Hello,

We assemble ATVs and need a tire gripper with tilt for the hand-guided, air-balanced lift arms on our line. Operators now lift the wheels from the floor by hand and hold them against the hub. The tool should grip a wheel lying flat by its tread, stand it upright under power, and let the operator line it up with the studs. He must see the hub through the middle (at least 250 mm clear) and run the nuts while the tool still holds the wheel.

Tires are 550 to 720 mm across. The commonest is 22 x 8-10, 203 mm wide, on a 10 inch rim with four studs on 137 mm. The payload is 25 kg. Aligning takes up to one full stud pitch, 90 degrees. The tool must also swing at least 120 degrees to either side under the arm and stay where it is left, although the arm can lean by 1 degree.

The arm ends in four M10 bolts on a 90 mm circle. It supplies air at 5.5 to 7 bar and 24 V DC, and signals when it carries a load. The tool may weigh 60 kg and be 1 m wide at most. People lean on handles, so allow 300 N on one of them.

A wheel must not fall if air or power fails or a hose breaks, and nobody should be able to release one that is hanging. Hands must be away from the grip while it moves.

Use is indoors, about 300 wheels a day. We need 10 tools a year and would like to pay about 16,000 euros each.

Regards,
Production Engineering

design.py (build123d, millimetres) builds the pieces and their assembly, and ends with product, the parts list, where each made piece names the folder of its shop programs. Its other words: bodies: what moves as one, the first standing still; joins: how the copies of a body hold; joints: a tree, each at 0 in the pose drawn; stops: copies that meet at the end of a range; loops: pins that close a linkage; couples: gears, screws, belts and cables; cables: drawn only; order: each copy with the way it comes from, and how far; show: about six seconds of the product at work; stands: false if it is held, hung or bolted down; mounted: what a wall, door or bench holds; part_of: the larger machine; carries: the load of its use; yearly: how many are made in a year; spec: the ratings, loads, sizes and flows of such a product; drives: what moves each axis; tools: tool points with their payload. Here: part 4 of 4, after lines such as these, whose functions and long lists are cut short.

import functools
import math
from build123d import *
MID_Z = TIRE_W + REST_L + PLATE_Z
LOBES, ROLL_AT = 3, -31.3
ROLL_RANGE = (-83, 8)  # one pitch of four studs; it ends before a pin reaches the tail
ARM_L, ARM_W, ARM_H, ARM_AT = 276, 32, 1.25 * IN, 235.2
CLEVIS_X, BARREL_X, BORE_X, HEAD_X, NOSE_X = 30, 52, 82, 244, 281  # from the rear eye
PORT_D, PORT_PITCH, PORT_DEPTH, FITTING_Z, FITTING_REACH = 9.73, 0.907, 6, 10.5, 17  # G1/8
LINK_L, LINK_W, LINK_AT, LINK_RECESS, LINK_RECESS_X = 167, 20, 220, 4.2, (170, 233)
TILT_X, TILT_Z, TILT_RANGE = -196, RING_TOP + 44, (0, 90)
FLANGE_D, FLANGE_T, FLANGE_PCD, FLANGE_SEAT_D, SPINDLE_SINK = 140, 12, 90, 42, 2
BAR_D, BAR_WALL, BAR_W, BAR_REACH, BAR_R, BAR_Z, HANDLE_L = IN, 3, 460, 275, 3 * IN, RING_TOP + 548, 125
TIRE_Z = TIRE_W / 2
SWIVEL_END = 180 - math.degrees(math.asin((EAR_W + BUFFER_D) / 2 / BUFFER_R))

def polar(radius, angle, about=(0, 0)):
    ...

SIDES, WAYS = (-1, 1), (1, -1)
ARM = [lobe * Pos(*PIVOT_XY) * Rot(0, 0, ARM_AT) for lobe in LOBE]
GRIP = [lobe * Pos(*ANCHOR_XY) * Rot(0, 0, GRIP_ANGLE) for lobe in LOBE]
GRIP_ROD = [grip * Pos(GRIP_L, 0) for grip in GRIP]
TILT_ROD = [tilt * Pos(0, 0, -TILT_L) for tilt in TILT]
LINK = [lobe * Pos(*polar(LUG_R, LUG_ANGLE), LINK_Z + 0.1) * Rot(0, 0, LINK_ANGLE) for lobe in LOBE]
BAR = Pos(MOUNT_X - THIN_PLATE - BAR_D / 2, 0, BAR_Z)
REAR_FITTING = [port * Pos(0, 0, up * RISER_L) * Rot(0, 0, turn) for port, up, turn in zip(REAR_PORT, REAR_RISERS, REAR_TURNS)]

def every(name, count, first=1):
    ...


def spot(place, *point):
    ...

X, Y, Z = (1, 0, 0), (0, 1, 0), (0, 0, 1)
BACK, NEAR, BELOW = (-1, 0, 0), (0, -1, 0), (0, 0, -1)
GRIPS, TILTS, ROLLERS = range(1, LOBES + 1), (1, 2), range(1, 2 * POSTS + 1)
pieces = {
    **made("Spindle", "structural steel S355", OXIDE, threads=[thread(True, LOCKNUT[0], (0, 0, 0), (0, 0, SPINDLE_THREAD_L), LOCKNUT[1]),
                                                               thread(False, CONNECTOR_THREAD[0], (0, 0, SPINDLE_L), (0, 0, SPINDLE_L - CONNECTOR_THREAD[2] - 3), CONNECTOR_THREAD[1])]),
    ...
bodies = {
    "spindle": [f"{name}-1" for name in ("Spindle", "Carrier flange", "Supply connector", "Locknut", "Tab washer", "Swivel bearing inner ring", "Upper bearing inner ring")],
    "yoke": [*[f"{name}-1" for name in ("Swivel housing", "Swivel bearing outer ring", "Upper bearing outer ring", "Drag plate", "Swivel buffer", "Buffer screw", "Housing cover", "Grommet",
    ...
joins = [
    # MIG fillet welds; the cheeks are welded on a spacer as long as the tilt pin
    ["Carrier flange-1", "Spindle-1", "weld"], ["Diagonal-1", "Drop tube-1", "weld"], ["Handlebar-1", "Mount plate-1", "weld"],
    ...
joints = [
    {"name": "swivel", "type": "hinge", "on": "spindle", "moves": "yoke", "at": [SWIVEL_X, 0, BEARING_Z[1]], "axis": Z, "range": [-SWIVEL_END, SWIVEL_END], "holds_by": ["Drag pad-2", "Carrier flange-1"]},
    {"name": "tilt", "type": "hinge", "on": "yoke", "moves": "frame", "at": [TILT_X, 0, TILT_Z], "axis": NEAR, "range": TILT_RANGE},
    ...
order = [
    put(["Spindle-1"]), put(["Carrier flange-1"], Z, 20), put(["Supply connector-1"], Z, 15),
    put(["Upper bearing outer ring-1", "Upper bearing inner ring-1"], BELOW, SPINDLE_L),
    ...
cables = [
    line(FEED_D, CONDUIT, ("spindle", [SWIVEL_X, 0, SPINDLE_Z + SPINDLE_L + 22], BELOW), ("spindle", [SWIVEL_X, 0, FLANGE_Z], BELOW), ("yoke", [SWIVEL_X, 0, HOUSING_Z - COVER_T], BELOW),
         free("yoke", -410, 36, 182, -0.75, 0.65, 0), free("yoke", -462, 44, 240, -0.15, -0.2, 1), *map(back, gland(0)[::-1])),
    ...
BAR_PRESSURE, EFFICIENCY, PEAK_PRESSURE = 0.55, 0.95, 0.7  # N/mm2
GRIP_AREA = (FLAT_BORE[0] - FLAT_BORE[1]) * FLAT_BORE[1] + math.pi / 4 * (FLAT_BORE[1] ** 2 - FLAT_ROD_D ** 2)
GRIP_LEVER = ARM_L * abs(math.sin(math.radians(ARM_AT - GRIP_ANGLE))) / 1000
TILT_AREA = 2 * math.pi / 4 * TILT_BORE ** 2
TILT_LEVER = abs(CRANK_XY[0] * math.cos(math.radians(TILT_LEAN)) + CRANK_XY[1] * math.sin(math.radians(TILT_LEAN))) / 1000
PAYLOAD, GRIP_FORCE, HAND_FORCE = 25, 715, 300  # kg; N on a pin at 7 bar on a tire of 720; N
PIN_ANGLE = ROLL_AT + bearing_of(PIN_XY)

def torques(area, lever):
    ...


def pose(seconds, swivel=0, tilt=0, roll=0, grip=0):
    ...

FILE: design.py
product = {
    "name": "Tire gripper with tilt and roll", "yearly": 10, "part_of": "hand-guided lift arm", "stands": False, "mounted": ["Carrier flange-1"],
    "pieces": pieces, "bodies": bodies, "joins": joins, "joints": joints, "order": order, "cables": cables,
    "loops": [*[{"between": [f"grip rod {n}", f"arm {n}"], "at": spot(GRIP_ROD[n - 1]), "axis": Z} for n in GRIPS],
              *[{"between": [f"link {n}", f"arm {n}"], "at": spot(LINK[n - 1], LINK_L, 0), "axis": Z} for n in GRIPS],
              *[{"between": [f"tilt rod {n}", "frame"], "at": spot(TILT_ROD[n - 1]), "axis": Y} for n in TILTS]],
    "couples": [{"follows": f"roller {n}", "drive": "roll", "between": [f"Guide wheel-{n}", "Upper rotor plate-1" if n % 2 else "Lower rotor plate-1"], "friction": True} for n in ROLLERS],
    "stops": [*[{"joint": "swivel", "at": side * SWIVEL_END, "between": ["Swivel buffer-1", "Carrier flange-1"]} for side in SIDES],
              *[{"joint": "roll", "at": end, "between": [f"Rest pad-{n}", "Lower ring-1"]} for n, end in zip((1, 3), ROLL_RANGE)],
              {"joint": "tilt", "at": TILT_RANGE[0], "between": ["Bracket web-1", "Stop pad-1"]}],
    # The tilt's rating is that of both cylinders with the wheel flat, a grip's that on this tire, rated at 5.5 bar and peak at 7.
    "drives": [{"joint": "tilt", "by": ["Tilt barrel-1", "Tilt rod-1"], **torques(TILT_AREA, TILT_LEVER), "speed": 25, "brake": True},
               *[{"joint": f"grip {n}", "by": [f"Grip barrel-{n}", f"Grip rod-{n}"], **torques(GRIP_AREA, GRIP_LEVER), "speed": 20, "brake": True} for n in GRIPS]],
    "tools": [{"on": "Lower rotor plate-1", "at": [0, 0, TIRE_Z], "payload_kg": PAYLOAD}],
    "carries": [{"on": every("Grip pin", LOBES), "newtons": round(9.81 * PAYLOAD)}],
    "show": [pose(0.7, grip=22), pose(0.8), pose(2, -35, 90), pose(1, -35, 90, -60), pose(0.6, -35, 90, -45), pose(0.6, -35, 90, -45, 22), pose(0.5, -35, 90, -45), pose(1.6)],
    "spec": {"grams": 48000, "volts": 24, "mates": [["Carrier flange-1", f"PCD {FLANGE_PCD}"]],
             "loads": [{"on": "Grip pin-1", "newtons": GRIP_FORCE, "way": [*polar(1, PIN_ANGLE), 0], "at": spot(ARM[0], ARM_L, 0, TIRE_Z - MID_Z)},
                       {"on": "Handlebar-1", "newtons": HAND_FORCE, "way": BELOW, "at": spot(BAR, HANDLE_L / 2 - BAR_REACH, BAR_W / 2)}],
             "flows": [{"of": "air", "bar": 10 * PEAK_PRESSURE, "in": spot(REAR_FITTING[0], FITTING_REACH - 1, 0, FITTING_Z), "out": spot(GRIP[0], BORE_X + 2, 0), "bore": 4}]},
}
